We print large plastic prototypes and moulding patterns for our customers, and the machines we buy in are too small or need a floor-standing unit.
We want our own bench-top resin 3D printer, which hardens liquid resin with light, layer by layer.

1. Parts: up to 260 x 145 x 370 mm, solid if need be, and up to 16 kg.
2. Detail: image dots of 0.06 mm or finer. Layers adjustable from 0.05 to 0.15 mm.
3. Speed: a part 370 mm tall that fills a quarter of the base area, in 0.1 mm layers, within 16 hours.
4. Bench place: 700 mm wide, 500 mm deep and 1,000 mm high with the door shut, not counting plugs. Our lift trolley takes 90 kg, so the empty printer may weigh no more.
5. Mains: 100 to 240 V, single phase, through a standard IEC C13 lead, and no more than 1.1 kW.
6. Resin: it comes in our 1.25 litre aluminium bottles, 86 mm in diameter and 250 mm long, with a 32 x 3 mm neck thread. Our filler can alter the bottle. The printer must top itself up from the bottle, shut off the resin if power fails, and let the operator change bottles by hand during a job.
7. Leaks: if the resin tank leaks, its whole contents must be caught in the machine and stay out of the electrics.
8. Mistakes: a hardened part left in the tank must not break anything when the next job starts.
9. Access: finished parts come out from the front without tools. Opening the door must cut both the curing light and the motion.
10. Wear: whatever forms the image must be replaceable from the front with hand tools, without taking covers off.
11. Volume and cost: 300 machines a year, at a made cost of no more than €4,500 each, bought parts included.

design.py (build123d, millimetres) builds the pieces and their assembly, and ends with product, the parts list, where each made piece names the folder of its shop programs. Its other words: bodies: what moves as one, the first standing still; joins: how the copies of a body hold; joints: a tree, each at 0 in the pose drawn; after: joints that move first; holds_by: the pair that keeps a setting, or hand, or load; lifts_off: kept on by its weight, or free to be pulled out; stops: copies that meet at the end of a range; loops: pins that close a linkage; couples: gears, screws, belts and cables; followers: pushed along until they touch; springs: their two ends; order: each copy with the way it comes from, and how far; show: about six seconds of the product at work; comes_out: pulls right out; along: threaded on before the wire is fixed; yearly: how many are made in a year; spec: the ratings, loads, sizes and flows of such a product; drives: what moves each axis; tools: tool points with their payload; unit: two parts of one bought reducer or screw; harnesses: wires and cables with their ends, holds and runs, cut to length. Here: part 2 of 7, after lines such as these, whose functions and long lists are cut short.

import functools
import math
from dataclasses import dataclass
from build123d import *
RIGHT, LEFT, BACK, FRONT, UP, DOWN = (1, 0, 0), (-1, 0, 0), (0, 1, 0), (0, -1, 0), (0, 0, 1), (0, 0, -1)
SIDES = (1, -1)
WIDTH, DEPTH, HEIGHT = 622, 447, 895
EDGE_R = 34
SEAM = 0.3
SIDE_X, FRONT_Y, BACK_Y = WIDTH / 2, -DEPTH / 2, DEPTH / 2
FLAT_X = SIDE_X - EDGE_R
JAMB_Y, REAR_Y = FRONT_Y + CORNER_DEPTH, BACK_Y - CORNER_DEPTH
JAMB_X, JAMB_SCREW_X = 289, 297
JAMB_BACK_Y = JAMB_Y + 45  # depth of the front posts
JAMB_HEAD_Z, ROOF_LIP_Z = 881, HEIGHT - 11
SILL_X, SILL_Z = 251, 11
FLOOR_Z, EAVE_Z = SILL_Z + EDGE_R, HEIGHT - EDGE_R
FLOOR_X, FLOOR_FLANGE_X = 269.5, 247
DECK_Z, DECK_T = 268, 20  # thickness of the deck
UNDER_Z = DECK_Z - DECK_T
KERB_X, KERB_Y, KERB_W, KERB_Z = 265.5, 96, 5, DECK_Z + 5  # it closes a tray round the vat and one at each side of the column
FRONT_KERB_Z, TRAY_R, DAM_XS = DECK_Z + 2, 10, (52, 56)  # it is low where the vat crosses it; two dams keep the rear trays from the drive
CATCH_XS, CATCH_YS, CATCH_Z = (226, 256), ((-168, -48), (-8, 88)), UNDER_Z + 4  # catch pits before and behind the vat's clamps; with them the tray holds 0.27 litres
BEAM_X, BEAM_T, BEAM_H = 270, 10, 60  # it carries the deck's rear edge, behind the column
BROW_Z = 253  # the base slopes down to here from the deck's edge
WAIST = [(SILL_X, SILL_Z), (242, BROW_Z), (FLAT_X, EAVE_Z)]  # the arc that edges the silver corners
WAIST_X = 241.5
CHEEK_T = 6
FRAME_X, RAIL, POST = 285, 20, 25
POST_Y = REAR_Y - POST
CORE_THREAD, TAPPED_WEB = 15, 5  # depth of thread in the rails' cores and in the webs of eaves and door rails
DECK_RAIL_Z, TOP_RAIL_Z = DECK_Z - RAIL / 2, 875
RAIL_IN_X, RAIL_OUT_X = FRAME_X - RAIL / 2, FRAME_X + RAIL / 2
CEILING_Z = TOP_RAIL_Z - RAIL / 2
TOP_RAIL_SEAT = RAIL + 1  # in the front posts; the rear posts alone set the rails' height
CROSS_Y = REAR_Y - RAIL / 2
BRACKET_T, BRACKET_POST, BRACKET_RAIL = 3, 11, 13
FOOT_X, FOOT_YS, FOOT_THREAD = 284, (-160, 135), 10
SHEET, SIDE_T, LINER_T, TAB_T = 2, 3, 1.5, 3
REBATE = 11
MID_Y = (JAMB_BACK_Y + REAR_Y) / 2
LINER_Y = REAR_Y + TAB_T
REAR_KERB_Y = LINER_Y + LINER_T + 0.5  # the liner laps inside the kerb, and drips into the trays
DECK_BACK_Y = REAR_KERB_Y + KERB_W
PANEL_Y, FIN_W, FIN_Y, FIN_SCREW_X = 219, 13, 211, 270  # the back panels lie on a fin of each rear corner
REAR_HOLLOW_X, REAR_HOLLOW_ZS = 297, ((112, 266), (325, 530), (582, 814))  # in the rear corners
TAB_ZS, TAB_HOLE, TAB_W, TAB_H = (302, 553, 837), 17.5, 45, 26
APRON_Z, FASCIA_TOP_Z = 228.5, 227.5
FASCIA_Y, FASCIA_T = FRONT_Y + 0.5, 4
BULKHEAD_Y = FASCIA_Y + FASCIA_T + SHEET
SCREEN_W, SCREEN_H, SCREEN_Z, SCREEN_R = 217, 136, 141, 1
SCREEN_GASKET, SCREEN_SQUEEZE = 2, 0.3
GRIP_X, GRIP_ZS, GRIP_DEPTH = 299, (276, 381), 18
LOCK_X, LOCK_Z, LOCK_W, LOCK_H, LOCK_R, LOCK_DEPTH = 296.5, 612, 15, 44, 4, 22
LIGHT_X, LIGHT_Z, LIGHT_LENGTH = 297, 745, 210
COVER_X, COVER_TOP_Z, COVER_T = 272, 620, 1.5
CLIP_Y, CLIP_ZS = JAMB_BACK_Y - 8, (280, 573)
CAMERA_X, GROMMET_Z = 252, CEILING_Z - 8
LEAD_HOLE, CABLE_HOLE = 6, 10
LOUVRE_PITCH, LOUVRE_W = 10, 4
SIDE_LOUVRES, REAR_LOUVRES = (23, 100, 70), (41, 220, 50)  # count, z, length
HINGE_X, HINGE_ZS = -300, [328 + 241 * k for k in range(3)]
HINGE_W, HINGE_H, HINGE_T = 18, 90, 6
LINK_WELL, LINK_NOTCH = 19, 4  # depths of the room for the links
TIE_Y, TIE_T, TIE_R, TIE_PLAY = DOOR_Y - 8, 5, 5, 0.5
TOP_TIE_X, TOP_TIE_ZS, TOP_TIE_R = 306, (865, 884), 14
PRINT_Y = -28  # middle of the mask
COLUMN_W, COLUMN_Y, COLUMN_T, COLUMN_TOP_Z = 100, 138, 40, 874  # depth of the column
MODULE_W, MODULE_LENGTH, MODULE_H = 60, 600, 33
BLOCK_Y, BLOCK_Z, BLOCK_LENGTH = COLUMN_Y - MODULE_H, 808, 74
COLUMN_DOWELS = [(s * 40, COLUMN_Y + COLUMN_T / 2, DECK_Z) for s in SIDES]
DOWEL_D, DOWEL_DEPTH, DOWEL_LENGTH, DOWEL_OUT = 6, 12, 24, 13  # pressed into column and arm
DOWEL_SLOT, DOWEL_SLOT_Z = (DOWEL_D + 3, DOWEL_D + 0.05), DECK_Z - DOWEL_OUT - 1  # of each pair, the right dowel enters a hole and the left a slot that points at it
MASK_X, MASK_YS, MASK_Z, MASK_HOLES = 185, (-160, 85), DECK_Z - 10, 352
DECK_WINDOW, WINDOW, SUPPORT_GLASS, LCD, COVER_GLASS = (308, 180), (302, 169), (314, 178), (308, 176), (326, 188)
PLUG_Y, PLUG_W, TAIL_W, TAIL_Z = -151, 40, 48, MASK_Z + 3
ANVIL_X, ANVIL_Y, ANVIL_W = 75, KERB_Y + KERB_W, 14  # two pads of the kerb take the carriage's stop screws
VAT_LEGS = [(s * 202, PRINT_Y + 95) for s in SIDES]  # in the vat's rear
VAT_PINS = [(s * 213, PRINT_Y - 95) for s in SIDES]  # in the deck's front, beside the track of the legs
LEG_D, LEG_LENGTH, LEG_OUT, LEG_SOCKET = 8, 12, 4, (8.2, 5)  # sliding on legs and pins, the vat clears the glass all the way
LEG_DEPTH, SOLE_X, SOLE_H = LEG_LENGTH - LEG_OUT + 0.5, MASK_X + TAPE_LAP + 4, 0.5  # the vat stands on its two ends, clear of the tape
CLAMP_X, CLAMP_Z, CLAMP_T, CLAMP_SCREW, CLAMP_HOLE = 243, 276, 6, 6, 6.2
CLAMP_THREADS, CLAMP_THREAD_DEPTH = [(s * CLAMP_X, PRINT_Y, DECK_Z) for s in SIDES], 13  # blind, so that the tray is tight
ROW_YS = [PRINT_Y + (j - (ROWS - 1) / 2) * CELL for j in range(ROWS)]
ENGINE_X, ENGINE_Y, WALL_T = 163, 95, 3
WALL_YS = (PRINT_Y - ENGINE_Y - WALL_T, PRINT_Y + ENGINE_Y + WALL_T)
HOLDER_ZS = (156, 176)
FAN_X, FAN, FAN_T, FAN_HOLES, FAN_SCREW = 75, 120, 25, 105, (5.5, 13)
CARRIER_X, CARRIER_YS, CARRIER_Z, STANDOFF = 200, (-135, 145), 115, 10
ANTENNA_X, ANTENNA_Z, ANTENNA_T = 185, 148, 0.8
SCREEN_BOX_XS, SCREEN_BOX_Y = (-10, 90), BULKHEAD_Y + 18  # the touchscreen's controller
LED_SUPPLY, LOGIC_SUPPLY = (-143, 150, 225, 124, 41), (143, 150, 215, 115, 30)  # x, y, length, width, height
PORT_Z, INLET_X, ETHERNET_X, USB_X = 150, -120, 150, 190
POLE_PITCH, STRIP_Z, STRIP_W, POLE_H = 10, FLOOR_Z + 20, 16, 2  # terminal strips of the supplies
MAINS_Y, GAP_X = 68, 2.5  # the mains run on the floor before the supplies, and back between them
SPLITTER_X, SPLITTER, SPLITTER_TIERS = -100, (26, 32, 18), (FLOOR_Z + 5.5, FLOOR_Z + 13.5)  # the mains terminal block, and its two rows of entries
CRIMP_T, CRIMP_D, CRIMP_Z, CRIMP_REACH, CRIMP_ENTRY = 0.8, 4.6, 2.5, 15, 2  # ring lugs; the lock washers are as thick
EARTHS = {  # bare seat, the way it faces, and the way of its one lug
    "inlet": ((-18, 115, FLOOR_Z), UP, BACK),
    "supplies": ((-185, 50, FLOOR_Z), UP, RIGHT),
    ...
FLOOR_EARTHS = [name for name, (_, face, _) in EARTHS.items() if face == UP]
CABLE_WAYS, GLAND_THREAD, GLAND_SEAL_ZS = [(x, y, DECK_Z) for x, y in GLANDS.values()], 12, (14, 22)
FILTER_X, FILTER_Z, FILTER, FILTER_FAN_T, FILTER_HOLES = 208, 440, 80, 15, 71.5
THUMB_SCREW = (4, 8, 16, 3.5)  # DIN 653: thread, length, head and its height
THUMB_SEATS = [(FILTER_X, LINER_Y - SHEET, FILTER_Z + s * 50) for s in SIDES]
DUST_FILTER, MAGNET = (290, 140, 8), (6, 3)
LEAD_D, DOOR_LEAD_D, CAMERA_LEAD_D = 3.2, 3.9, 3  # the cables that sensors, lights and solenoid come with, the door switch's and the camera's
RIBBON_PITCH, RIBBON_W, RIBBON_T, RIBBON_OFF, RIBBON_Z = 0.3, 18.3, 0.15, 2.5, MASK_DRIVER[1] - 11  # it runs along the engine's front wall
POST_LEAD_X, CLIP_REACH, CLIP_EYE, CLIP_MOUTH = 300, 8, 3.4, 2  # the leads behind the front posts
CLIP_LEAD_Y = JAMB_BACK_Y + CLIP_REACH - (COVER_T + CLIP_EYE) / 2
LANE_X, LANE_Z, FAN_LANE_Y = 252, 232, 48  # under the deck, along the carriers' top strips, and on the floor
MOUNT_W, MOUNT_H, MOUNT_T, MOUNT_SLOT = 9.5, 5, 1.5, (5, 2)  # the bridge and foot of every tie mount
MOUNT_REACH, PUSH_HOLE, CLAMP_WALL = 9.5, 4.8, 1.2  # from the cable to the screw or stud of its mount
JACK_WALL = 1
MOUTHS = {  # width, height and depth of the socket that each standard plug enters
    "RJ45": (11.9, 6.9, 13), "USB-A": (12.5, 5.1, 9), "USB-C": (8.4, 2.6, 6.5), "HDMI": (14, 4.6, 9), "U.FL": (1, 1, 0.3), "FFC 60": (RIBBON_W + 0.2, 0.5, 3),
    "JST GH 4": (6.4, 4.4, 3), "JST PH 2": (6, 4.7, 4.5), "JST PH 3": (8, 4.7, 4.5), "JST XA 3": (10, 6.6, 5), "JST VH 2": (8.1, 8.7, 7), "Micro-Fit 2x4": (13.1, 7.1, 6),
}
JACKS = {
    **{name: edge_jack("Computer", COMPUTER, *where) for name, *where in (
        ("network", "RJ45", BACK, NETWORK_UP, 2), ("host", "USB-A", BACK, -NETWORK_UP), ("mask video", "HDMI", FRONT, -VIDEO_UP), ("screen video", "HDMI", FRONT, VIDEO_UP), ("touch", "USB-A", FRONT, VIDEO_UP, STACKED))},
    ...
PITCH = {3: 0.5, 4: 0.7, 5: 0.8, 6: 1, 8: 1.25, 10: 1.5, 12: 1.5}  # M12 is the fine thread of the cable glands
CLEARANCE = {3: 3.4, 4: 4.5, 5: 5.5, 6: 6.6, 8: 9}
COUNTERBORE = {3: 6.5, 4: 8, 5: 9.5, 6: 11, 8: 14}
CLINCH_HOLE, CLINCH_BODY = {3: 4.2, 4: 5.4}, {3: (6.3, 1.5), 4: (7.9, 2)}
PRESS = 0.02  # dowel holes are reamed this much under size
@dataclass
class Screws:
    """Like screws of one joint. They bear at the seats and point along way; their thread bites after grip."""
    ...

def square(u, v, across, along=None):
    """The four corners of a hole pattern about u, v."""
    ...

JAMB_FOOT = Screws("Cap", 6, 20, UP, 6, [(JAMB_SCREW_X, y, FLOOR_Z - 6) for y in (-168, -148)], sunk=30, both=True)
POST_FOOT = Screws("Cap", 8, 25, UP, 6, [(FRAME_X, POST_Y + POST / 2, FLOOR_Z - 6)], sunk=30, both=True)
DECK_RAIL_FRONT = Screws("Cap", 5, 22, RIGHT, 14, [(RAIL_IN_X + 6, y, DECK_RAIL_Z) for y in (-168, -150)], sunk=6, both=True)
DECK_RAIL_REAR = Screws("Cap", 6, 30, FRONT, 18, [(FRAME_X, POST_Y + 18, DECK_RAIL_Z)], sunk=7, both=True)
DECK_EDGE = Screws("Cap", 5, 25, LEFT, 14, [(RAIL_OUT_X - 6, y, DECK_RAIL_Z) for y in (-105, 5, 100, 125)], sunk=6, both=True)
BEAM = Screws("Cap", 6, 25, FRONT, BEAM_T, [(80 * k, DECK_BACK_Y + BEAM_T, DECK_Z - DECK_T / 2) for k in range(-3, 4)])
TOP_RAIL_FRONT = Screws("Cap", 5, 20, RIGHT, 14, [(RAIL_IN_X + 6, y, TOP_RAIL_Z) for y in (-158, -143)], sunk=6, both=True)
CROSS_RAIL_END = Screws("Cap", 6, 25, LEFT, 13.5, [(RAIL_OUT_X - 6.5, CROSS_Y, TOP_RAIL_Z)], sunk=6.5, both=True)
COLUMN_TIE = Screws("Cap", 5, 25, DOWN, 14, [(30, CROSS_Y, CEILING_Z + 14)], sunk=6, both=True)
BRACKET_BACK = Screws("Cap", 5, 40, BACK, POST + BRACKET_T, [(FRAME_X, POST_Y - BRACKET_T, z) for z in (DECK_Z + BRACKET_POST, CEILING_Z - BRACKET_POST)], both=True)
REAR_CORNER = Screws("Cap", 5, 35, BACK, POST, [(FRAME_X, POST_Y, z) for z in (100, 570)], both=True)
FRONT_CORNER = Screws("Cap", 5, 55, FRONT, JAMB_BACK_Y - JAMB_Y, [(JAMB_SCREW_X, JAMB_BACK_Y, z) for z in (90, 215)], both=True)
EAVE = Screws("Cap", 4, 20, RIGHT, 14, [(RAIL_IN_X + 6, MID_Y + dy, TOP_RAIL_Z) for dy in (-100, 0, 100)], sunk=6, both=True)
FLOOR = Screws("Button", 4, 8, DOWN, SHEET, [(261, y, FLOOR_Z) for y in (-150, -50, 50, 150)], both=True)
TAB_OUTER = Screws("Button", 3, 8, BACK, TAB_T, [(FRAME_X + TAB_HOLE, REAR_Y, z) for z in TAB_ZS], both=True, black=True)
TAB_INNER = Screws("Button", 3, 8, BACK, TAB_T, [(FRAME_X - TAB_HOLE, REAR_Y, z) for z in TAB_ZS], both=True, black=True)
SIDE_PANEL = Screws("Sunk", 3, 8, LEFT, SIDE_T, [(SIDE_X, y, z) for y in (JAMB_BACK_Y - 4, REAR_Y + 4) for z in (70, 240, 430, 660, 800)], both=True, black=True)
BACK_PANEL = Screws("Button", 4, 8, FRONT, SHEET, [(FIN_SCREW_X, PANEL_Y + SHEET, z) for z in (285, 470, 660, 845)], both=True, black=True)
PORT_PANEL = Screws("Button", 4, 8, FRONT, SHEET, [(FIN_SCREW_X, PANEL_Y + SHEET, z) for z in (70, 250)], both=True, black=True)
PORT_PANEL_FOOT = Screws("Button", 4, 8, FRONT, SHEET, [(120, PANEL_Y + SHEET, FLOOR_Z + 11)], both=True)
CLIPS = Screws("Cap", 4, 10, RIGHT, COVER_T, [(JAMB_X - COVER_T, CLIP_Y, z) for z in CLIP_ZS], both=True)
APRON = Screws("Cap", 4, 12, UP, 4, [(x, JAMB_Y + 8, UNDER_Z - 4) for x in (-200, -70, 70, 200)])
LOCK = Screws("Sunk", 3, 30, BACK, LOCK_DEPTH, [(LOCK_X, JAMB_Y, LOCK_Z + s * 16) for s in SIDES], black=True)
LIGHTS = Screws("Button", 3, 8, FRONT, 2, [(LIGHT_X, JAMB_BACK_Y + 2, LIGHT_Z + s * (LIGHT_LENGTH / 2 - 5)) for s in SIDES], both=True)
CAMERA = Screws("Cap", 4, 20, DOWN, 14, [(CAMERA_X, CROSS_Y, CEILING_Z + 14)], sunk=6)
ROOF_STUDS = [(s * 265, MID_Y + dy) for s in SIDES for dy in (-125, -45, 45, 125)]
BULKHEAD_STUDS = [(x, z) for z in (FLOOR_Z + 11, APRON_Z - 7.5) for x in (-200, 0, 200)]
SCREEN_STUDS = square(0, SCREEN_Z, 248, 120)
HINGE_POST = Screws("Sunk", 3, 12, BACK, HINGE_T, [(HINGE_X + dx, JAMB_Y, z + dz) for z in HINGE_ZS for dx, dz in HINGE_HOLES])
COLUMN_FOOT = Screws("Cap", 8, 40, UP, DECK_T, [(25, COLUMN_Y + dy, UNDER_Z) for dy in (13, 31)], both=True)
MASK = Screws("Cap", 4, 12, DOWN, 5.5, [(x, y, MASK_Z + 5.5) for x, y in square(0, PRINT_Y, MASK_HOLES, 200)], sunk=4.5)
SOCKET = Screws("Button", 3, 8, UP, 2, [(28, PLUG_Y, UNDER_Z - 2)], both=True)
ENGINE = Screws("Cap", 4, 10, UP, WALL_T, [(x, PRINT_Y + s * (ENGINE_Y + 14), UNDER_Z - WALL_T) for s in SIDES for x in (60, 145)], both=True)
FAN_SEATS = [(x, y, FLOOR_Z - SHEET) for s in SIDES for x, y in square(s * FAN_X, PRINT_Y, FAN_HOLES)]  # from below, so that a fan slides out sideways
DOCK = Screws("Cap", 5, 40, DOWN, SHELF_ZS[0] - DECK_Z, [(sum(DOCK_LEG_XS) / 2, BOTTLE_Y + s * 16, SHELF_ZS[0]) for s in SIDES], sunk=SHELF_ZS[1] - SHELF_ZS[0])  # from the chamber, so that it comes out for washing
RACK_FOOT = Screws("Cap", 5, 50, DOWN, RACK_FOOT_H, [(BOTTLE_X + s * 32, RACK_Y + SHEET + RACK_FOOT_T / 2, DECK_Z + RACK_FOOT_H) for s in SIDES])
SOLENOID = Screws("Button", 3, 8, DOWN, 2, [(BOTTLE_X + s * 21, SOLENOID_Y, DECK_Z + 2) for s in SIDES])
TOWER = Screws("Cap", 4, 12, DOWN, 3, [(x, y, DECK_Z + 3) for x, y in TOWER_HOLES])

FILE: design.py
CARRIERS = Screws("Button", 4, 10, UP, SHEET, [(CARRIER_X - 10, y, UNDER_Z - SHEET) for y in (-100, 15, 125)], both=True)
SUPPLIES = Screws("Button", 4, 6, UP, SHEET, [(x, y, FLOOR_Z - SHEET) for unit in (LED_SUPPLY, LOGIC_SUPPLY) for x, y in square(*unit[:2], 150, 50)])
PORTS = Screws("Button", 3, 6, FRONT, SHEET, [(x, PANEL_Y + SHEET, PORT_Z + s * dz) for x, dz in ((INLET_X, 20), (ETHERNET_X, 14), (USB_X, 14)) for s in SIDES])
DECK_EARTH = Screws("Button", 4, 8, UP, 2 * CRIMP_T, [(*EARTHS["deck"][0][:2], UNDER_Z - 2 * CRIMP_T)])
FILTER_MAGNETS = [(x, y, FLOOR_Z - SHEET - MAGNET[1]) for x, y in square(0, PRINT_Y, DUST_FILTER[0] - 11, DUST_FILTER[1] - 11)]
FILTER_FAN_SEATS = [(x, PANEL_Y + SHEET, z) for x, z in square(FILTER_X, FILTER_Z, FILTER_HOLES)]
SPLITTER_SCREWS = Screws("Button", 3, 8, UP, SHEET, [(SPLITTER_X, MAINS_Y + s * POLE_PITCH, FLOOR_Z - SHEET) for s in SIDES])
MOUNTS = []


@dataclass
class Mounts:
    """Like cable mounts on one face of a host. Each stands at a seat, and its cables run along."""

    piece: str
    host: str
    face: tuple
    along: tuple
    seats: list
    wall: float = 0  # a sheet that an anchor's screw passes

    def __post_init__(self):
        self.places = [Plane(seat, self.along, self.face).location for seat in self.seats]
        before = sum(len(other.seats) for other in MOUNTS if other.piece == self.piece)
        self.names = [f"{self.piece}-{before + k + 1}" for k in range(len(self.seats))]
        heads = [(place * Pos(MOUNT_REACH, 0, MOUNT_T)).position for place in self.places]
        self.screws = [Screws("Button", 3, 10 if self.wall else 6, tuple(-v for v in self.face), MOUNT_T + self.wall, heads)] if self.piece == "Tie anchor" else []
        MOUNTS.append(self)


def anchor_screws(*hosts):
    return [screws for mounts in MOUNTS if mounts.host in hosts for screws in mounts.screws]


# Cable mounts: screwed to thick metal, pushed into hidden sheet, stuck on sheet whose other face shows
BEAM_TIES = Mounts("Tie anchor", "Deck beam-1", DOWN, RIGHT, [(x, DECK_BACK_Y + BEAM_T / 2, DECK_Z - BEAM_H) for x in (-170, -50, 70, 190)])
FILTER_DROP, CAMERA_DROP = (Mounts("Tie anchor", "Deck beam-1", BACK, DOWN, [(x, DECK_BACK_Y + BEAM_T, z)]) for x, z in ((125, UNDER_Z), (215, LANE_Z)))
LANE_TIES = Mounts("Tie anchor", "Deck-1", DOWN, FRONT, [(LANE_X, y, UNDER_Z) for y in (140, 85)])
FRONT_LANE_TIES = Mounts("Tie anchor", "Deck-1", DOWN, BACK, [(CATCH_XS[1] + 10, -85, UNDER_Z), (LANE_X, -20, UNDER_Z)])
LIGHT_TIE = Mounts("Tie anchor", "Deck-1", DOWN, BACK, [(-x, y, z) for x, y, z in FRONT_LANE_TIES.seats[:1]])
SOLENOID_TIE = Mounts("Tie anchor", "Deck-1", DOWN, FRONT, [(232, 105, UNDER_Z)])
PORT_TIE = Mounts("Tie anchor", "Deck-1", DOWN, LEFT, [(178, 170, UNDER_Z)])
LOCK_POST_TIES = Mounts("Tie anchor", "Lock post-1", BACK, DOWN, [(POST_LEAD_X, JAMB_BACK_Y, z) for z in (560, 425, 305)])
HINGE_POST_TIE = Mounts("Tie anchor", "Hinge post-1", BACK, DOWN, [(-POST_LEAD_X, JAMB_BACK_Y, sum(CLIP_ZS) / 2)])
WALL_TIES = Mounts("Tie anchor", "Engine wall-2", FRONT, RIGHT, [(x, WALL_YS[0], sum(HOLDER_ZS) / 2) for x in (-50, 45, 140)], WALL_T)
END_TIES = Mounts("Tie anchor", "Engine end-1", RIGHT, BACK, [(ENGINE_X + SHEET, y, sum(HOLDER_ZS) / 2) for y in (-92, -33)], SHEET)
LEFT_MAINS_TIES = Mounts("Push mount", "Floor-1", UP, LEFT, [(x, MAINS_Y, FLOOR_Z) for x in (-165, -225)])
RIGHT_MAINS_TIES = Mounts("Push mount", "Floor-1", UP, RIGHT, [(x, MAINS_Y, FLOOR_Z) for x in (25, 125, 225)])
GAP_TIE = Mounts("Push mount", "Floor-1", UP, BACK, [(GAP_X, 110, FLOOR_Z)])
FAN_TIES = Mounts("Push mount", "Floor-1", UP, RIGHT, [(x, FAN_LANE_Y, FLOOR_Z) for x in (5, 150, 215)])
DRIVER_TIES = Mounts("Push mount", "Driver carrier-1", LEFT, BACK, [(-CARRIER_X - SHEET, y, LANE_Z) for y in (35, 135)])
BOND_TIE = Mounts("Push mount", "Driver carrier-1", LEFT, UP, [(-CARRIER_X - SHEET, CARRIER_YS[0] + 8, 147)])
DATA_TIES = Mounts("Push mount", "Control carrier-1", RIGHT, BACK, [(CARRIER_X + SHEET, y, LANE_Z) for y in (35, 135)])
LED_CLIPS = Mounts("Edge clip", "Driver carrier-1", DOWN, LEFT, [(-CARRIER_X - SHEET / 2, y, CARRIER_Z) for y in ROW_YS])
MASK_FAN_CLIP, THERMOSTAT_CLIP, MOTOR_CLIP = (Mounts("Edge clip", "Control carrier-1", DOWN, RIGHT, [(CARRIER_X + SHEET / 2, y, CARRIER_Z)]) for y in (31, 70, 86))
CAMERA_TIES = Mounts("Tie base", "Liner-1", BACK, DOWN, [(CAMERA_X + 5, LINER_Y + LINER_T, 795 - 145 * k) for k in range(4)])
FILTER_FAN_TIE = Mounts("Tie base", "Back panel-1", FRONT, LEFT, [(FILTER_X - 70, PANEL_Y, FILTER_Z + 25)])
FILTER_LOOP_TIE = Mounts("Tie base", "Back panel-1", FRONT, DOWN, [(FILTER_X - 115, PANEL_Y, FILTER_Z - 55)])
MOTOR_TIE = Mounts("Tie base", "Engine wall-1", BACK, RIGHT, [(125, WALL_YS[1], 117)])
SCREEN_TIE = Mounts("Tie base", "Front plate-1", BACK, UP, [(146, BULKHEAD_Y, 185)])
RIBBON_CLAMPS = Mounts("Ribbon clamp", "Engine wall-2", FRONT, LEFT, [(x, WALL_YS[0], RIBBON_Z) for x in (150, 35)])
FLOOR_CLAMP = Mounts("Mains clamp", "Floor-1", UP, FRONT, [(GAP_X, 170, FLOOR_Z)])
PANEL_CLAMP = Mounts("Mains clamp", "Port panel-1", FRONT, RIGHT, [(INLET_X + 95, PANEL_Y, PORT_Z)])
CLAMP_STUDS = {mounts.host: mounts.places[0] * Pos(Y=MOUNT_REACH) for mounts in (FLOOR_CLAMP, PANEL_CLAMP)}


# ---------------------------------------------------------------- Features
CUT, KEEP = Mode.SUBTRACT, Mode.INTERSECT
ON_BASE = (Align.CENTER, Align.CENTER, Align.MIN)
FAR = 1000


def span(middle, size):
    return middle - size / 2, middle + size / 2


def facing(point, way):
    """A place at point whose z axis looks along way."""
    return Plane(point, x_dir=BACK if way[0] else RIGHT, z_dir=way).location


def outline(corners):
    """A sketch through corners (u, v), or (u, v, radius) where they are rounded."""
    points = [Vector(c[0], c[1]) for c in corners]
    bends = []
    for k, (corner, point) in enumerate(zip(corners, points)):
        radius = corner[2] if len(corner) > 2 else 0
        a, b = (points[k - 1] - point).normalized(), (points[(k + 1) % len(points)] - point).normalized()
        half = math.radians(a.get_angle(b)) / 2
        reach = radius / math.tan(half)
        bends.append((point + a * reach, point + (a + b).normalized() * (radius / math.sin(half) - radius) if radius else None, point + b * reach))
    with BuildSketch(mode=Mode.PRIVATE) as sketch:
        with BuildLine():
            for k, (start, middle, end) in enumerate(bends):
                if (start - bends[k - 1][2]).length > 1e-6:
                    Line(bends[k - 1][2], start)
                if middle is not None:
                    ThreePointArc(start, middle, end)
        make_face()
    return sketch.sketch


def prism(axis, ends, section, mode=Mode.ADD):
    """Extrudes a sketch or corners between two ends on an axis. The section lies in y, z for X; x, z for Y; x, y for Z."""
    low, high = sorted(ends)
    plane, way = {"X": (Plane.YZ.offset(low), RIGHT), "Y": (Plane.XZ.offset(-low), BACK), "Z": (Plane.XY.offset(low), UP)}[axis]
    extrude(plane * (outline(section) if isinstance(section, list) else section), high - low, dir=way, mode=mode)


def block(xs, ys, zs, r=0, axis="Z", mode=Mode.ADD):
    """A pad or pocket between two values on each axis; its edges along axis are rounded by r."""
    ends, us, vs = {"X": (xs, ys, zs), "Y": (ys, xs, zs), "Z": (zs, xs, ys)}[axis]
    prism(axis, ends, [(us[0], vs[0], r), (us[1], vs[0], r), (us[1], vs[1], r), (us[0], vs[1], r)], mode)


def layer(size, zs, r=0, mode=Mode.ADD, y=PRINT_Y):
    """A pad or pocket about the middle of the mask, or about another y."""
    block(span(0, size[0]), span(y, size[1]), zs, r, mode=mode)


def grown(size, by):
    return size[0] + 2 * by, size[1] + 2 * by


def rods(points, way, d, length, mode=Mode.ADD):
    with Locations(*[facing(point, way) for point in points]):
        Cylinder(d / 2, length, align=ON_BASE, mode=mode)


def bores(points, way, d, depth):
    rods(points, way, d, depth, CUT)


def pointed(points, way, d, depth):
    """Blind holes with the drill's point."""
    bores(points, way, d, depth)
    with Locations(*[facing(Vector(point) + Vector(way) * depth, way) for point in points]):
        Cone(d / 2 - 0.1, 0, 0.29 * d, align=ON_BASE, mode=CUT)


def turned(profile, mode=Mode.ADD):
    """Revolves corners (r, z) about the z axis."""
    revolve(Plane.XZ * outline(profile), Axis.Z, mode=mode)


def folded(path, t):
    """The section of a sheet whose middle follows path; inside radius t, or a corner's third number."""
    points = [Vector(p[0], p[1]) for p in path]
    ways = [(b - a).normalized() for a, b in zip(points, points[1:])]
    sides = {1: [], -1: []}
    for k, point in enumerate(points):
        a, b = ways[max(k - 1, 0)], ways[min(k, len(ways) - 1)]
        across = Vector(-(a + b).Y, (a + b).X) / (1 + a.dot(b))
        turn, radius = a.cross(b).Z, path[k][2] if len(path[k]) > 2 else t
        for side, corners in sides.items():
            corner = point + across * (side * t / 2)
            corners.append((corner.X, corner.Y, 0 if abs(turn) < 1e-9 else radius + t * (turn * side < 0)))
    return sides[1] + sides[-1][::-1]


def slots(centres, length, width, angle=0):
    with BuildSketch(mode=Mode.PRIVATE) as sketch:
        with Locations(*centres):
            SlotOverall(length, width, rotation=angle)
    return sketch.sketch


def grille(u, v, d, width=4, pitch=7):
    """Finger-safe slots that fill a circle."""
    rows = int((d / 2 - width) // pitch)
    with BuildSketch(mode=Mode.PRIVATE) as sketch:
        for k in range(-rows, rows + 1):
            with Locations((u, v + k * pitch)):
                SlotOverall(round(2 * math.sqrt(d * d / 4 - (k * pitch) ** 2)), width)
    return sketch.sketch


def louvres(middle, count, z, length):
    """A row of upright air slots."""
    return slots([(middle + LOUVRE_PITCH * (k - count // 2), z) for k in range(count)], length, LOUVRE_W, 90)


def along(screws, depth):
    return [facing(Vector(seat) + Vector(way) * depth, way) for seat, way in screws.places]


def cleared(*joints):
    """Clearance holes for these screws, with their counterbores or countersinks."""
    for screws in joints:
        hole = CLEARANCE[screws.d] / 2
        with Locations(*along(screws, 0)):
            Cylinder(hole, screws.grip, align=ON_BASE, mode=CUT)
            if screws.kind == "Sunk":
                Cone(1.12 * screws.d, hole, 1.12 * screws.d - hole, align=ON_BASE, mode=CUT)
        if screws.sunk:
            with Locations(*along(screws, -screws.sunk)):
                Cylinder(COUNTERBORE[screws.d] / 2, screws.sunk, align=ON_BASE, mode=CUT)


def thread_depth(screws):
    """The tap goes 1.5 pitches past the screw's tip, to the next half millimetre."""
    return math.ceil(2 * (screws.length - screws.grip + 1.5 * PITCH[screws.d])) / 2


def tapped(*joints, through=0):
    """Tapped holes for these screws: blind, and drilled three pitches deeper, or through a wall of that thickness."""
    for screws in joints:
        pitch, depth = PITCH[screws.d], through or thread_depth(screws)
        with Locations(*along(screws, screws.grip)):
            Cylinder(screws.d / 2, depth, align=ON_BASE, mode=CUT)
            if not through:
                Cylinder((screws.d - pitch) / 2, depth + 3 * pitch, align=ON_BASE, mode=CUT)


def clinched(screws, sheet):
    """Holes for the self-clinching nuts that take these screws in a sheet of that thickness."""
    with Locations(*along(screws, screws.grip)):
        Cylinder(CLINCH_HOLE[screws.d] / 2, sheet, align=ON_BASE, mode=CUT)


def blind_threads(points, way, screws):
    """The same blind holes in a piece that has an origin of its own."""
    bores(points, way, screws.d, thread_depth(screws))
    bores(points, way, screws.d - PITCH[screws.d], thread_depth(screws) + 3 * PITCH[screws.d])


def half_turn(point, way):
    """Places a piece's twin: half a turn about a line."""
    return Pos(point) * Location((0, 0, 0), way, 180) * Pos(-Vector(point))


def push_holes(host):
    """Holes for the tie mounts that are pushed into this sheet."""
    for mounts in MOUNTS:
        if (mounts.piece, mounts.host) == ("Push mount", host):
            bores(mounts.seats, tuple(-v for v in mounts.face), PUSH_HOLE, SHEET)


def jacks(unit, place=Location()):
    """The sockets of a bought unit that stands at place."""
    for jack in JACKS.values():
        if jack.unit == unit:  # plain shells without contacts and latches
            width, height, depth = MOUTHS[jack.plug]
            with Locations(place.inverse() * Plane(jack.at, jack.row, -Vector(jack.out)).location):
                Box(width + 2 * JACK_WALL, height + 2 * JACK_WALL, depth + JACK_WALL, align=ON_BASE)
                Box(width, height, depth, align=ON_BASE, mode=CUT)


# ---------------------------------------------------------------- Frame
@functools.cache
def hull():
    """The rounded body that all silver pieces follow."""
    with BuildPart(mode=Mode.PRIVATE) as body:
        block(span(0, WIDTH), span(0, DEPTH), (SILL_Z, HEIGHT))
        fillet(body.edges(), EDGE_R)
    return body.part


def waist(gap=0):
    """The black middle of the front, between the two arcs."""
    with BuildSketch(mode=Mode.PRIVATE) as sketch:
        with BuildLine():
            for s in SIDES:
                low, middle, high = [(s * (x - gap), z) for x, z in WAIST]
                ThreePointArc(low, middle, high)
                Polyline(high, (high[0], FAR), (0, FAR))
                Polyline(low, (low[0], 0), (0, 0))
        make_face()
    return sketch.sketch


def rail_section(u, v):
    """Profile 20 x 20, slot B6; the core takes an M6 tap."""
    slot = outline([(3.1, 11), (3.1, 8.5), (5.5, 8.5, 0.4), (5.5, 6.7, 0.4), (3.3, 4.5, 0.4), (-3.3, 4.5, 0.4), (-5.5, 6.7, 0.4), (-5.5, 8.5, 0.4), (-3.1, 8.5), (-3.1, 11)])
    with BuildSketch(mode=Mode.PRIVATE) as sketch:
        with Locations((u, v)):
            RectangleRounded(RAIL, RAIL, 1.5)
            Circle(2.5, mode=CUT)
            with PolarLocations(0, 4):
                add(slot, mode=CUT)
    return sketch.sketch

@functools.cache
def make_right_sill():
    ys, wall, under = (JAMB_Y, REAR_Y), 5, FLOOR_Z - JAMB_FOOT.grip
    with BuildPart() as sill:  # hollow section
        prism("Y", ys, [(FLOOR_X, SILL_Z, 1), (SIDE_X, SILL_Z, EDGE_R), (SIDE_X, FLOOR_Z), (FLOOR_X, FLOOR_Z)])
        prism("Y", ys, [(FLOOR_X + wall, SILL_Z + wall, 1), (SIDE_X - wall, SILL_Z + wall, EDGE_R - wall), (SIDE_X - wall, FLOOR_Z), (FLOOR_X + wall, FLOOR_Z)], CUT)
        block((SILL_X + 4, SIDE_X - 3), ys, (under, FLOOR_Z))
        block((SILL_X, FLOOR_X + 0.5), ys, (FLOOR_Z - SHEET, FLOOR_Z), mode=CUT)  # ledge for the floor
        bores([(FOOT_X, y, FLOOR_Z) for y in FOOT_YS], DOWN, FOOT_THREAD, EDGE_R)
        cleared(JAMB_FOOT, POST_FOOT)
        tapped(FLOOR, through=FLOOR_Z - SHEET - under)
    return sill.part


def make_left_sill():
    with BuildPart() as sill:
        mirror(make_right_sill(), Plane.YZ)
    return sill.part


@functools.cache
def front_post():
    """What both front posts share, drawn on the right."""
    with BuildPart(mode=Mode.PRIVATE) as post:
        prism("Y", (JAMB_Y, JAMB_BACK_Y), [(JAMB_X, FLOOR_Z), (SIDE_X, FLOOR_Z), (SIDE_X, HEIGHT, EDGE_R), (FLAT_X, HEIGHT), (FLAT_X, JAMB_HEAD_Z), (JAMB_X, JAMB_HEAD_Z)])
        block((RAIL_IN_X, RAIL_OUT_X), (JAMB_Y + 6, 0), span(TOP_RAIL_Z, TOP_RAIL_SEAT), 4, "X", CUT)
        block((RAIL_IN_X, RAIL_OUT_X), (FRONT_Y, 0), span(DECK_RAIL_Z, RAIL + 0.2), mode=CUT)
        block((SIDE_X - SIDE_T, FAR), (JAMB_BACK_Y - REBATE, 0), (0, EAVE_Z), 4, "X", CUT)
        tapped(JAMB_FOOT, DECK_RAIL_FRONT, SIDE_PANEL, LIGHTS, CLIPS, TOP_RAIL_FRONT)
        cleared(FRONT_CORNER)
    return post.part


def hinge_mortises(face_y, inward):
    """Pockets for the three hinge leaves in a face at face_y, and the notches that their links pass."""
    for z in HINGE_ZS:
        block(span(HINGE_X, HINGE_W + 0.2), (face_y, face_y + inward * HINGE_T), span(z, HINGE_H + 0.2), HINGE_W / 2 + 0.1, "Y", CUT)
        block(span(HINGE_X, 16), (face_y, face_y + inward * LINK_WELL), span(z, 32), 5, "Y", CUT)
        block((-FAR, HINGE_X), (face_y, face_y + inward * LINK_NOTCH), span(z, 22), mode=CUT)


def make_hinge_post():
    with BuildPart() as post:
        mirror(front_post(), Plane.YZ)
        hinge_mortises(JAMB_Y, 1)
        tapped(HINGE_POST, *anchor_screws("Hinge post-1"))
    return post.part


def make_lock_post():
    with BuildPart() as post:
        add(front_post())
        block((GRIP_X, SIDE_X + 10), (JAMB_Y, JAMB_Y + GRIP_DEPTH), GRIP_ZS, 5, "Y", CUT)  # finger recess
        block((FLAT_X, LOCK_X + LOCK_W / 2 + 0.2), (JAMB_Y, JAMB_Y + LOCK_DEPTH), span(LOCK_Z, LOCK_H + 0.4), LOCK_R + 0.2, "Y", CUT)  # round corners of the switch's seat
        bores([(LOCK_X, JAMB_BACK_Y, LOCK_Z)], FRONT, LEAD_HOLE, JAMB_BACK_Y - JAMB_Y)
        tapped(LOCK, *anchor_screws("Lock post-1"))
    return post.part


def make_rear_post():
    with BuildPart() as post:
        block(span(FRAME_X, POST), (POST_Y, REAR_Y), (FLOOR_Z, CEILING_Z))
        tapped(POST_FOOT)
        cleared(DECK_RAIL_REAR, BRACKET_BACK, REAR_CORNER)
    return post.part


def make_deck_rail():
    with BuildPart() as rail:
        prism("Y", (JAMB_Y, POST_Y), rail_section(FRAME_X, DECK_RAIL_Z))
        cleared(DECK_RAIL_FRONT, DECK_EDGE)
        tapped(DECK_RAIL_REAR, through=CORE_THREAD)
    return rail.part


def make_top_rail():
    with BuildPart() as rail:
        prism("Y", (JAMB_Y + 11, REAR_Y), rail_section(FRAME_X, TOP_RAIL_Z))
        cleared(TOP_RAIL_FRONT, CROSS_RAIL_END, EAVE)
    return rail.part


def make_cross_rail():
    with BuildPart() as rail:
        prism("X", (-RAIL_IN_X, RAIL_IN_X), rail_section(CROSS_Y, TOP_RAIL_Z))
        tapped(CROSS_RAIL_END, through=CORE_THREAD)
        cleared(COLUMN_TIE, CAMERA)
    return rail.part


def make_deck():
    out_x, out_y, notch_y = KERB_X + KERB_W, KERB_Y + KERB_W, POST_Y - 2
    half = [(RAIL_IN_X, JAMB_Y), (RAIL_IN_X, notch_y), (out_x, notch_y, RAIL_IN_X - out_x), (out_x, DECK_BACK_Y)]
    (seat_x, dam_x), pad_x, pad_y, kerb_zs = DAM_XS, ANVIL_X + ANVIL_W / 2, ANVIL_Y + ANVIL_W / 2, (DECK_Z, KERB_Z)
    rear_tray = [(dam_x, pad_y), (pad_x, pad_y), (pad_x + 7, out_y), (KERB_X, out_y), (KERB_X, REAR_KERB_Y), (dam_x, REAR_KERB_Y)]
    with BuildPart() as deck:  # kerb, pits and openings
        prism("Z", (UNDER_Z, DECK_Z), half + [(-x, *rest) for x, *rest in reversed(half)])
        block((-out_x, out_x), (JAMB_Y, DECK_BACK_Y), kerb_zs)
        block((-KERB_X, KERB_X), (JAMB_Y + KERB_W, KERB_Y), kerb_zs, TRAY_R, mode=CUT)
        block((-KERB_X, KERB_X), (JAMB_Y, PRINT_Y), (FRONT_KERB_Z, KERB_Z), mode=CUT)
        block((-seat_x, seat_x), (out_y, REAR_KERB_Y), kerb_zs, TRAY_R, mode=CUT)  # seat of the column
        for s, pits in zip(SIDES, (CATCH_YS[:1], CATCH_YS)):  # the dock stands behind the right clamp
            prism("Z", kerb_zs, [(s * x, y, TRAY_R) for x, y in rear_tray], CUT)
            for ys in pits:
                block([s * x for x in CATCH_XS], ys, (CATCH_Z, DECK_Z), TRAY_R, mode=CUT)
        block(span(0, 2 * MASK_X + 0.4), (MASK_YS[0] - 0.2, MASK_YS[1] + 0.2), (MASK_Z, DECK_Z), 8, mode=CUT)
        layer(DECK_WINDOW, (UNDER_Z, DECK_Z), 8, CUT)
        block(span(0, MODULE_W + 6), (BLOCK_Y - 3, COLUMN_Y + 2), (UNDER_Z, DECK_Z), 5, mode=CUT)
        block(span(0, TAIL_W), span(PLUG_Y, 12), (UNDER_Z, DECK_Z), 5, mode=CUT)
        bores([(x, y, DECK_Z) for x, y in VAT_LEGS], DOWN, *LEG_SOCKET)
        bores([(x, y, DECK_Z) for x, y in VAT_PINS], DOWN, LEG_D - PRESS, LEG_DEPTH)
        bores(COLUMN_DOWELS[:1], DOWN, DOWEL_D, DECK_T)
        prism("Z", (DOWEL_SLOT_Z, DECK_Z), slots([(x, y) for x, y, _ in COLUMN_DOWELS[1:]], *DOWEL_SLOT), CUT)
        bores(CLAMP_THREADS, DOWN, CLAMP_SCREW, CLAMP_THREAD_DEPTH)  # M6 for the vat screws
        bores(CLAMP_THREADS, DOWN, CLAMP_SCREW - PITCH[CLAMP_SCREW], CLAMP_THREAD_DEPTH + 3 * PITCH[CLAMP_SCREW])
        bores(CABLE_WAYS, DOWN, GLAND_THREAD, DECK_T)
        cleared(COLUMN_FOOT)
        tapped(DECK_EDGE, BEAM, APRON, DOCK, RACK_FOOT, SOLENOID, TOWER, CARRIERS, DECK_EARTH, *anchor_screws("Deck-1"))
        tapped(MASK, SOCKET, ENGINE, through=MASK_Z - UNDER_Z)
    return deck.part


def make_deck_beam():
    with BuildPart() as beam:
        block((-BEAM_X, BEAM_X), (DECK_BACK_Y, DECK_BACK_Y + BEAM_T), (DECK_Z - BEAM_H, DECK_Z))
        cleared(BEAM)
        tapped(*anchor_screws("Deck beam-1"))
    return beam.part


def make_cable_gland():
    """M12 x 1.5, for cables of 3 to 6.5; its seal is drawn tightened on the lead."""
    r = GLAND_THREAD / 2
    with BuildPart() as gland:
        turned([(0, -8), (r, -8), (r, 5.5), (8.4, 5.5), (8.4, 22, 4), (0, 22)])
        with BuildSketch():
            RegularPolygon(7.5, 6, major_radius=False)
        extrude(amount=3.5)
        bores([(0, 0, GLAND_SEAL_ZS[0])], DOWN, 6.5, 30)
        bores([(0, 0, GLAND_SEAL_ZS[1])], DOWN, LEAD_D, 30)
    return gland.part


def make_levelling_foot():
    with BuildPart() as foot:
        turned([(0, 0), (17, 0, 1), (17, 3, 1), (7, 5), (7, 6.5), (14, 6.5, 0.5), (14, SILL_Z - 0.5, 0.5), (FOOT_THREAD / 2, SILL_Z - 0.5), (FOOT_THREAD / 2, FLOOR_Z - 0.5), (0, FLOOR_Z - 0.5)])
    return foot.part


def make_corner_bracket():
    """The corner is the origin; one leg lies along -y, the other stands along z."""
    with BuildPart() as bracket:
        prism("X", span(0, RAIL), [(0, 0), (0, RAIL), (-BRACKET_T, RAIL, 1), (-BRACKET_T, BRACKET_T, 1), (-RAIL, BRACKET_T, 1), (-RAIL, 0)])
        bores([(0, 0, BRACKET_POST)], FRONT, CLEARANCE[5], BRACKET_T)
        bores([(0, -BRACKET_RAIL, 0)], UP, CLEARANCE[4], BRACKET_T)
    return bracket.part


def make_slot_nut():
    """For slot B6; z = 0 is the rail's face."""
    half = [(2.9, -0.5), (2.9, -1.5), (5.2, -1.5), (5.2, -3.2), (3.4, -5)]
    with BuildPart() as nut:
        prism("Y", span(0, 10), half + [(-x, z) for x, z in reversed(half)])
        bores([(0, 0, 0)], DOWN, 4, 5)
    return nut.part


def make_deck_seal():
    with BuildPart() as seal:
        block((RAIL_OUT_X, SIDE_X - SIDE_T), (JAMB_BACK_Y + 16, POST_Y), span(DECK_RAIL_Z, RAIL - 2))
    return seal.part


# ---------------------------------------------------------------- Covers
@functools.cache
def make_right_front_corner():
    with BuildPart() as corner:
        prism("X", (0, SIDE_X), [(JAMB_Y, 0), (JAMB_Y, DECK_Z), (FRONT_Y, BROW_Z), (FRONT_Y, 0)])
        add(hull(), mode=KEEP)
        prism("Y", (-FAR, 0), waist(), CUT)
        block((0, JAMB_X), (FRONT_Y + CHEEK_T, JAMB_Y), (FLOOR_Z + 5, UNDER_Z - 4), 9, "Y", CUT)
        tapped(FRONT_CORNER)
    return corner.part


def make_left_front_corner():
    with BuildPart() as corner:
        mirror(make_right_front_corner(), Plane.YZ)
    return corner.part


@functools.cache
def make_right_rear_corner():
    with BuildPart() as corner:
        block((FLAT_X, SIDE_X), (REAR_Y, BACK_Y), (0, HEIGHT))
        add(hull(), mode=KEEP)
        low, high = FLOOR_Z + 8, EAVE_Z - 8
        prism("Y", (FIN_Y, PANEL_Y), [(FLAT_X, FLOOR_Z), (FLAT_X, low, 7), (FLAT_X - FIN_W, low, 3), (FLAT_X - FIN_W, high, 3), (FLAT_X, high, 7), (FLAT_X, EAVE_Z), (FRAME_X, EAVE_Z), (FRAME_X, FLOOR_Z)])
        for zs in REAR_HOLLOW_ZS:
            block((0, REAR_HOLLOW_X), (REAR_Y, FIN_Y), zs, 9, "Y", CUT)
        for z in TAB_ZS:
            block((0, FAR), (REAR_Y, LINER_Y), span(z, TAB_H + 0.4), mode=CUT)
        block((SIDE_X - SIDE_T, FAR), (0, REAR_Y + REBATE), (FLOOR_Z, EAVE_Z), 4, "X", CUT)
        tapped(BRACKET_BACK, REAR_CORNER, TAB_OUTER, SIDE_PANEL)
        tapped(BACK_PANEL, PORT_PANEL, through=PANEL_Y - FIN_Y)
    return corner.part


def make_left_rear_corner():
    with BuildPart() as corner:
        mirror(make_right_rear_corner(), Plane.YZ)
    return corner.part


def make_eave():
    ys, wall = (JAMB_BACK_Y + SEAM, REAR_Y - SEAM), 3
    with BuildPart() as eave:  # section
        prism("Y", ys, [(SIDE_X, EAVE_Z), (SIDE_X, HEIGHT, EDGE_R), (FLAT_X, HEIGHT), (FLAT_X, HEIGHT - wall), (SIDE_X - wall, HEIGHT - wall, EDGE_R - wall), (SIDE_X - wall, EAVE_Z)])
        prism("Y", ys, [(RAIL_OUT_X, CEILING_Z + 2, 0.5), (RAIL_OUT_X + TAPPED_WEB, CEILING_Z + 2, 0.5), (RAIL_OUT_X + TAPPED_WEB, HEIGHT - 11), (RAIL_OUT_X, HEIGHT - 7)])
        block((FLAT_X - 19, FLAT_X + 4), ys, (HEIGHT - SHEET - wall, HEIGHT - SHEET), 0.5, "Y")
        fillet([e for e in eave.edges().filter_by(Axis.Y) if e.center().Z > TOP_RAIL_Z and RAIL_OUT_X - 1 < e.center().X < RAIL_OUT_X + 6], 1)
        tapped(EAVE, through=TAPPED_WEB)
        bores([(x, y, HEIGHT) for x, y in ROOF_STUDS], DOWN, CLEARANCE[3], 6)
    return eave.part


def make_roof():
    mid = SHEET / 2
    with BuildPart() as roof:
        prism("X", span(0, 2 * (FLAT_X - SEAM)), folded([(JAMB_Y + mid, ROOF_LIP_Z), (JAMB_Y + mid, HEIGHT - mid), (BACK_Y - mid, HEIGHT - mid, EDGE_R - SHEET), (BACK_Y - mid, EAVE_Z - 6)], SHEET))
        bores([(x, y, HEIGHT) for x, y in ROOF_STUDS], DOWN, 3, SHEET)
    return roof.part


def make_side_panel():
    xs = (SIDE_X - SIDE_T, SIDE_X)
    with BuildPart() as panel:
        block(xs, (JAMB_BACK_Y - REBATE + SEAM, REAR_Y + REBATE - SEAM), (FLOOR_Z + SEAM, EAVE_Z - SEAM), 4, "X")
        prism("X", xs, louvres(MID_Y, *SIDE_LOUVRES), CUT)
        bores([EARTHS["right side"][0]], RIGHT, 4, SIDE_T)
        cleared(SIDE_PANEL)
    return panel.part


def make_liner():
    ys = (LINER_Y, LINER_Y + LINER_T)
    with BuildPart() as liner:
        block(span(0, 2 * FLAT_X - 1), ys, (KERB_Z + SEAM, HEIGHT - SHEET - 1), 2, "Y")
        for s in SIDES:
            block((s * (DAM_XS[1] + TRAY_R), s * (KERB_X - TRAY_R)), ys, (DECK_Z + 1, TAB_ZS[0]), 2, "Y")  # skirts in the rear trays
        clinched(TAB_INNER, LINER_T)
        block(span(FILTER_X, FILTER + 1), ys, span(FILTER_Z, FILTER + 1), 4, "Y", CUT)  # the carbon filter plugs in from the chamber
        bores(THUMB_SEATS, BACK, CLINCH_HOLE[THUMB_SCREW[0]], SHEET + LINER_T)
        bores([(CAMERA_X, LINER_Y, GROMMET_Z)], BACK, CABLE_HOLE, LINER_T)
    return liner.part


def make_liner_tab():
    with BuildPart() as tab:
        block(span(0, TAB_W), span(0, TAB_H), (0, TAB_T), 2)
        bores([(s * TAB_HOLE, 0, 0) for s in SIDES], UP, CLEARANCE[3], TAB_T)
    return tab.part


def make_back_panel():
    ys = (PANEL_Y, PANEL_Y + SHEET)
    with BuildPart() as panel:
        block(span(0, 2 * (FLAT_X - SEAM)), ys, (DECK_Z + SEAM, EAVE_Z), 2, "Y")
        prism("Y", ys, grille(FILTER_X, FILTER_Z, FILTER - 6), CUT)
        bores(FILTER_FAN_SEATS, FRONT, FAN_SCREW[0] + 0.5, SHEET)
        cleared(BACK_PANEL)
    return panel.part


def make_port_panel():
    ys = (PANEL_Y, PANEL_Y + SHEET)
    with BuildPart() as panel:
        block(span(0, 2 * (FLAT_X - SEAM)), ys, (FLOOR_Z - SHEET, DECK_Z - SEAM), 2, "Y")
        for x, w, h in ((INLET_X, 58, 29), (ETHERNET_X, 17, 16), (USB_X, 16, 9)):
            block(span(x, w), ys, span(PORT_Z, h), 1, "Y", CUT)
        prism("Y", ys, louvres(0, *REAR_LOUVRES), CUT)
        bores([EARTHS["panel"][0]], BACK, 4, SHEET)
        bores([CLAMP_STUDS["Port panel-1"].position], BACK, 3, SHEET)
        cleared(PORT_PANEL, PORT_PANEL_FOOT, PORTS)
    return panel.part


def make_floor():
    mid, zs = SHEET / 2, (FLOOR_Z - SHEET, FLOOR_Z)
    with BuildPart() as floor:
        prism("X", span(0, 2 * FLOOR_FLANGE_X), folded([(BULKHEAD_Y + mid, FLOOR_Z + 18), (BULKHEAD_Y + mid, FLOOR_Z - mid), (PANEL_Y - mid, FLOOR_Z - mid), (PANEL_Y - mid, FLOOR_Z + 18)], SHEET))
        block((-FLOOR_X, FLOOR_X), (JAMB_Y + 0.5, PANEL_Y - 6), zs, 2)
        block(span(0, 2 * FLAT_X - 1), (REAR_Y + 0.5, PANEL_Y - 6), zs, 2)
        for s in SIDES:
            prism("Z", zs, grille(s * FAN_X, PRINT_Y, FAN - 6), CUT)
        bores([(x, BULKHEAD_Y, z) for x, z in BULKHEAD_STUDS], BACK, 4, SHEET)
        bores([EARTHS[name][0] for name in FLOOR_EARTHS], DOWN, 4, SHEET)
        bores([CLAMP_STUDS["Floor-1"].position], DOWN, 3, SHEET)
        push_holes("Floor-1")
        cleared(FLOOR, SUPPLIES, SPLITTER_SCREWS)
        bores(FAN_SEATS, UP, FAN_SCREW[0] + 0.5, SHEET)
        clinched(PORT_PANEL_FOOT, SHEET)
    return floor.part


def make_apron():
    xs, wall = (-WAIST_X, WAIST_X), 3
    tongue_z = UNDER_Z - APRON.grip
    with BuildPart() as apron:  # hollow section
        prism("X", xs, [(JAMB_Y, DECK_Z), (FASCIA_Y, BROW_Z, 1), (FASCIA_Y, APRON_Z), (BULKHEAD_Y, APRON_Z), (BULKHEAD_Y, APRON_Z - 13), (BULKHEAD_Y + wall, APRON_Z - 13), (BULKHEAD_Y + wall, APRON_Z, 1),
                        (JAMB_Y - wall, tongue_z, 1), (JAMB_Y + 15, tongue_z, 0.5), (JAMB_Y + 15, UNDER_Z, 0.5), (JAMB_Y, UNDER_Z)])
        prism("X", xs, [(JAMB_Y - wall, DECK_Z - 4, 1), (FASCIA_Y + wall, BROW_Z - 2, 1), (FASCIA_Y + wall, APRON_Z + wall, 1), (BULKHEAD_Y + 2, APRON_Z + wall, 1), (JAMB_Y - wall, UNDER_Z - 0.5, 1)], CUT)
        bores([(x, BULKHEAD_Y, z) for x, z in BULKHEAD_STUDS], BACK, 4, wall)
        cleared(APRON)
    return apron.part


def make_apron_seal():
    with BuildPart() as seal:
        block((-WAIST_X, WAIST_X), (FASCIA_Y, BULKHEAD_Y), (FASCIA_TOP_Z, APRON_Z))
    return seal.part


def screen_outline(ys, margin, mode=Mode.ADD):
    """The screen's glass, grown all round."""
    width, height = grown((SCREEN_W, SCREEN_H), margin)
    block(span(0, width), ys, span(SCREEN_Z, height), SCREEN_R + margin, "Y", mode)


def make_front_plate():
    ys = (BULKHEAD_Y - SHEET, BULKHEAD_Y)
    with BuildPart() as plate:
        block(span(0, 2 * WAIST_X - 3), ys, (FLOOR_Z - 1, FASCIA_TOP_Z), 2, "Y")
        screen_outline(ys, 0.5, CUT)
        block(span(ANTENNA_X, 40), ys, span(ANTENNA_Z, 76), 5, "Y", CUT)
        bores([(x, ys[0], z) for x, z in BULKHEAD_STUDS + SCREEN_STUDS], BACK, 3, SHEET)
    return plate.part


def make_fascia():
    ys = (FASCIA_Y, FASCIA_Y + FASCIA_T)
    with BuildPart() as fascia:
        prism("Y", ys, waist(0.5))
        block(span(0, WIDTH), ys, (FLOOR_Z - 3, FASCIA_TOP_Z), mode=KEEP)
        screen_outline(ys, SCREEN_GASKET - SCREEN_SQUEEZE, CUT)
    return fascia.part


def make_screen_gasket():
    """It is pressed in between screen and fascia until it sits on the front plate, flush with both."""
    ys = (FASCIA_Y, FASCIA_Y + FASCIA_T)
    with BuildPart() as gasket:
        screen_outline(ys, SCREEN_GASKET)
        screen_outline(ys, 0, CUT)
    return gasket.part


def make_touchscreen():
    with BuildPart() as screen:
        screen_outline((FASCIA_Y, BULKHEAD_Y), 0)
        block(span(0, 235), (BULKHEAD_Y, BULKHEAD_Y + 8), span(SCREEN_Z, 146), 2, "Y")
        block(SCREEN_BOX_XS, (BULKHEAD_Y, SCREEN_BOX_Y), span(SCREEN_Z, 60), 2, "Y")
        jacks("Touchscreen")
        for x, z in SCREEN_STUDS:
            block(span(x, 14), (BULKHEAD_Y, BULKHEAD_Y + 2), span(z, 12), 2, "Y")
        bores([(x, BULKHEAD_Y, z) for x, z in SCREEN_STUDS], BACK, CLEARANCE[3], 2)
    return screen.part


def make_cable_cover():
    mid = COVER_T / 2
    with BuildPart() as cover:
        prism("Z", (DECK_Z + 0.5, COVER_TOP_Z), folded([(JAMB_X - mid, CLIP_Y - 7), (JAMB_X - mid, JAMB_BACK_Y + 2), (COVER_X + mid, JAMB_BACK_Y + 2), (COVER_X + mid, JAMB_BACK_Y + 22)], COVER_T))
        cleared(CLIPS)
    return cover.part


def make_cable_clip():
    """Its screw hole is the origin; its arm reaches round behind the hinge post, where the lead snaps into its eye."""
    arm_y, eye = JAMB_BACK_Y + CLIP_REACH - CLIP_Y, (JAMB_X - POST_LEAD_X, CLIP_LEAD_Y - CLIP_Y)
    with BuildPart() as clip:
        prism("Z", span(0, 10), folded([(COVER_T / 2, -6), (COVER_T / 2, arm_y), (eye[0], arm_y)], COVER_T))
        with Locations(eye):
            Cylinder(CLIP_EYE / 2 + COVER_T, 10)
            Cylinder(CLIP_EYE / 2, 10, mode=CUT)
        block(span(eye[0], CLIP_MOUTH), (0, eye[1]), span(0, 10), mode=CUT)
        bores([(0, 0, 0)], RIGHT, CLEARANCE[4], COVER_T)
    return clip.part


def make_light_bar():
    with BuildPart() as bar:
        block(span(0, 12), span(0, LIGHT_LENGTH), (0, 2), 2)
        prism("Y", span(0, LIGHT_LENGTH - 20), [(-6, 0), (6, 0), (6, 9, 5), (-6, 9, 5)])
        bores([(0, s * (LIGHT_LENGTH / 2 - 5), 0) for s in SIDES], UP, CLEARANCE[3], 2)
    return bar.part

def make_camera():
    root, gaze = Vector(CAMERA_X + 3, CROSS_Y - 9, CEILING_Z - 7), Vector(-0.5, -1, -0.25).normalized()
    with BuildPart() as camera:
        block(span(CAMERA_X, 14), span(CROSS_Y, 16), (CEILING_Z - 14, CEILING_Z), 2)
        rods([root], tuple(gaze), 11, 16)
        bores([root + gaze * 14.5], tuple(gaze), 8, 2)  # hood of the lens
        tapped(CAMERA, through=10)
    return camera.part


def make_grommet():
    """It is slit, and goes round the camera's lead after the plug has passed the liner."""
    r = CAMERA_LEAD_D / 2
    with BuildPart() as grommet:
        turned([(r, -1.5), (6.5, -1.5, 0.7), (6.5, 0), (5, 0), (5, LINER_T), (6.5, LINER_T), (6.5, LINER_T + 1.5, 0.7), (r, LINER_T + 1.5)])
    return grommet.part


def make_door_switch():
    with BuildPart() as switch:
        block(span(LOCK_X, LOCK_W), (JAMB_Y, JAMB_Y + LOCK_DEPTH), span(LOCK_Z, LOCK_H), LOCK_R, "Y")
        cleared(LOCK)
    return switch.part


# ---------------------------------------------------------------- Door
def top_tie_outline(play=0):
    x, low, high = TOP_TIE_X + play, TOP_TIE_ZS[0] - play, TOP_TIE_ZS[1] + play
    return [(x, low, TIE_R + play), (x, high, TOP_TIE_R + play), (-x, high, TOP_TIE_R + play), (-x, low, TIE_R + play)]
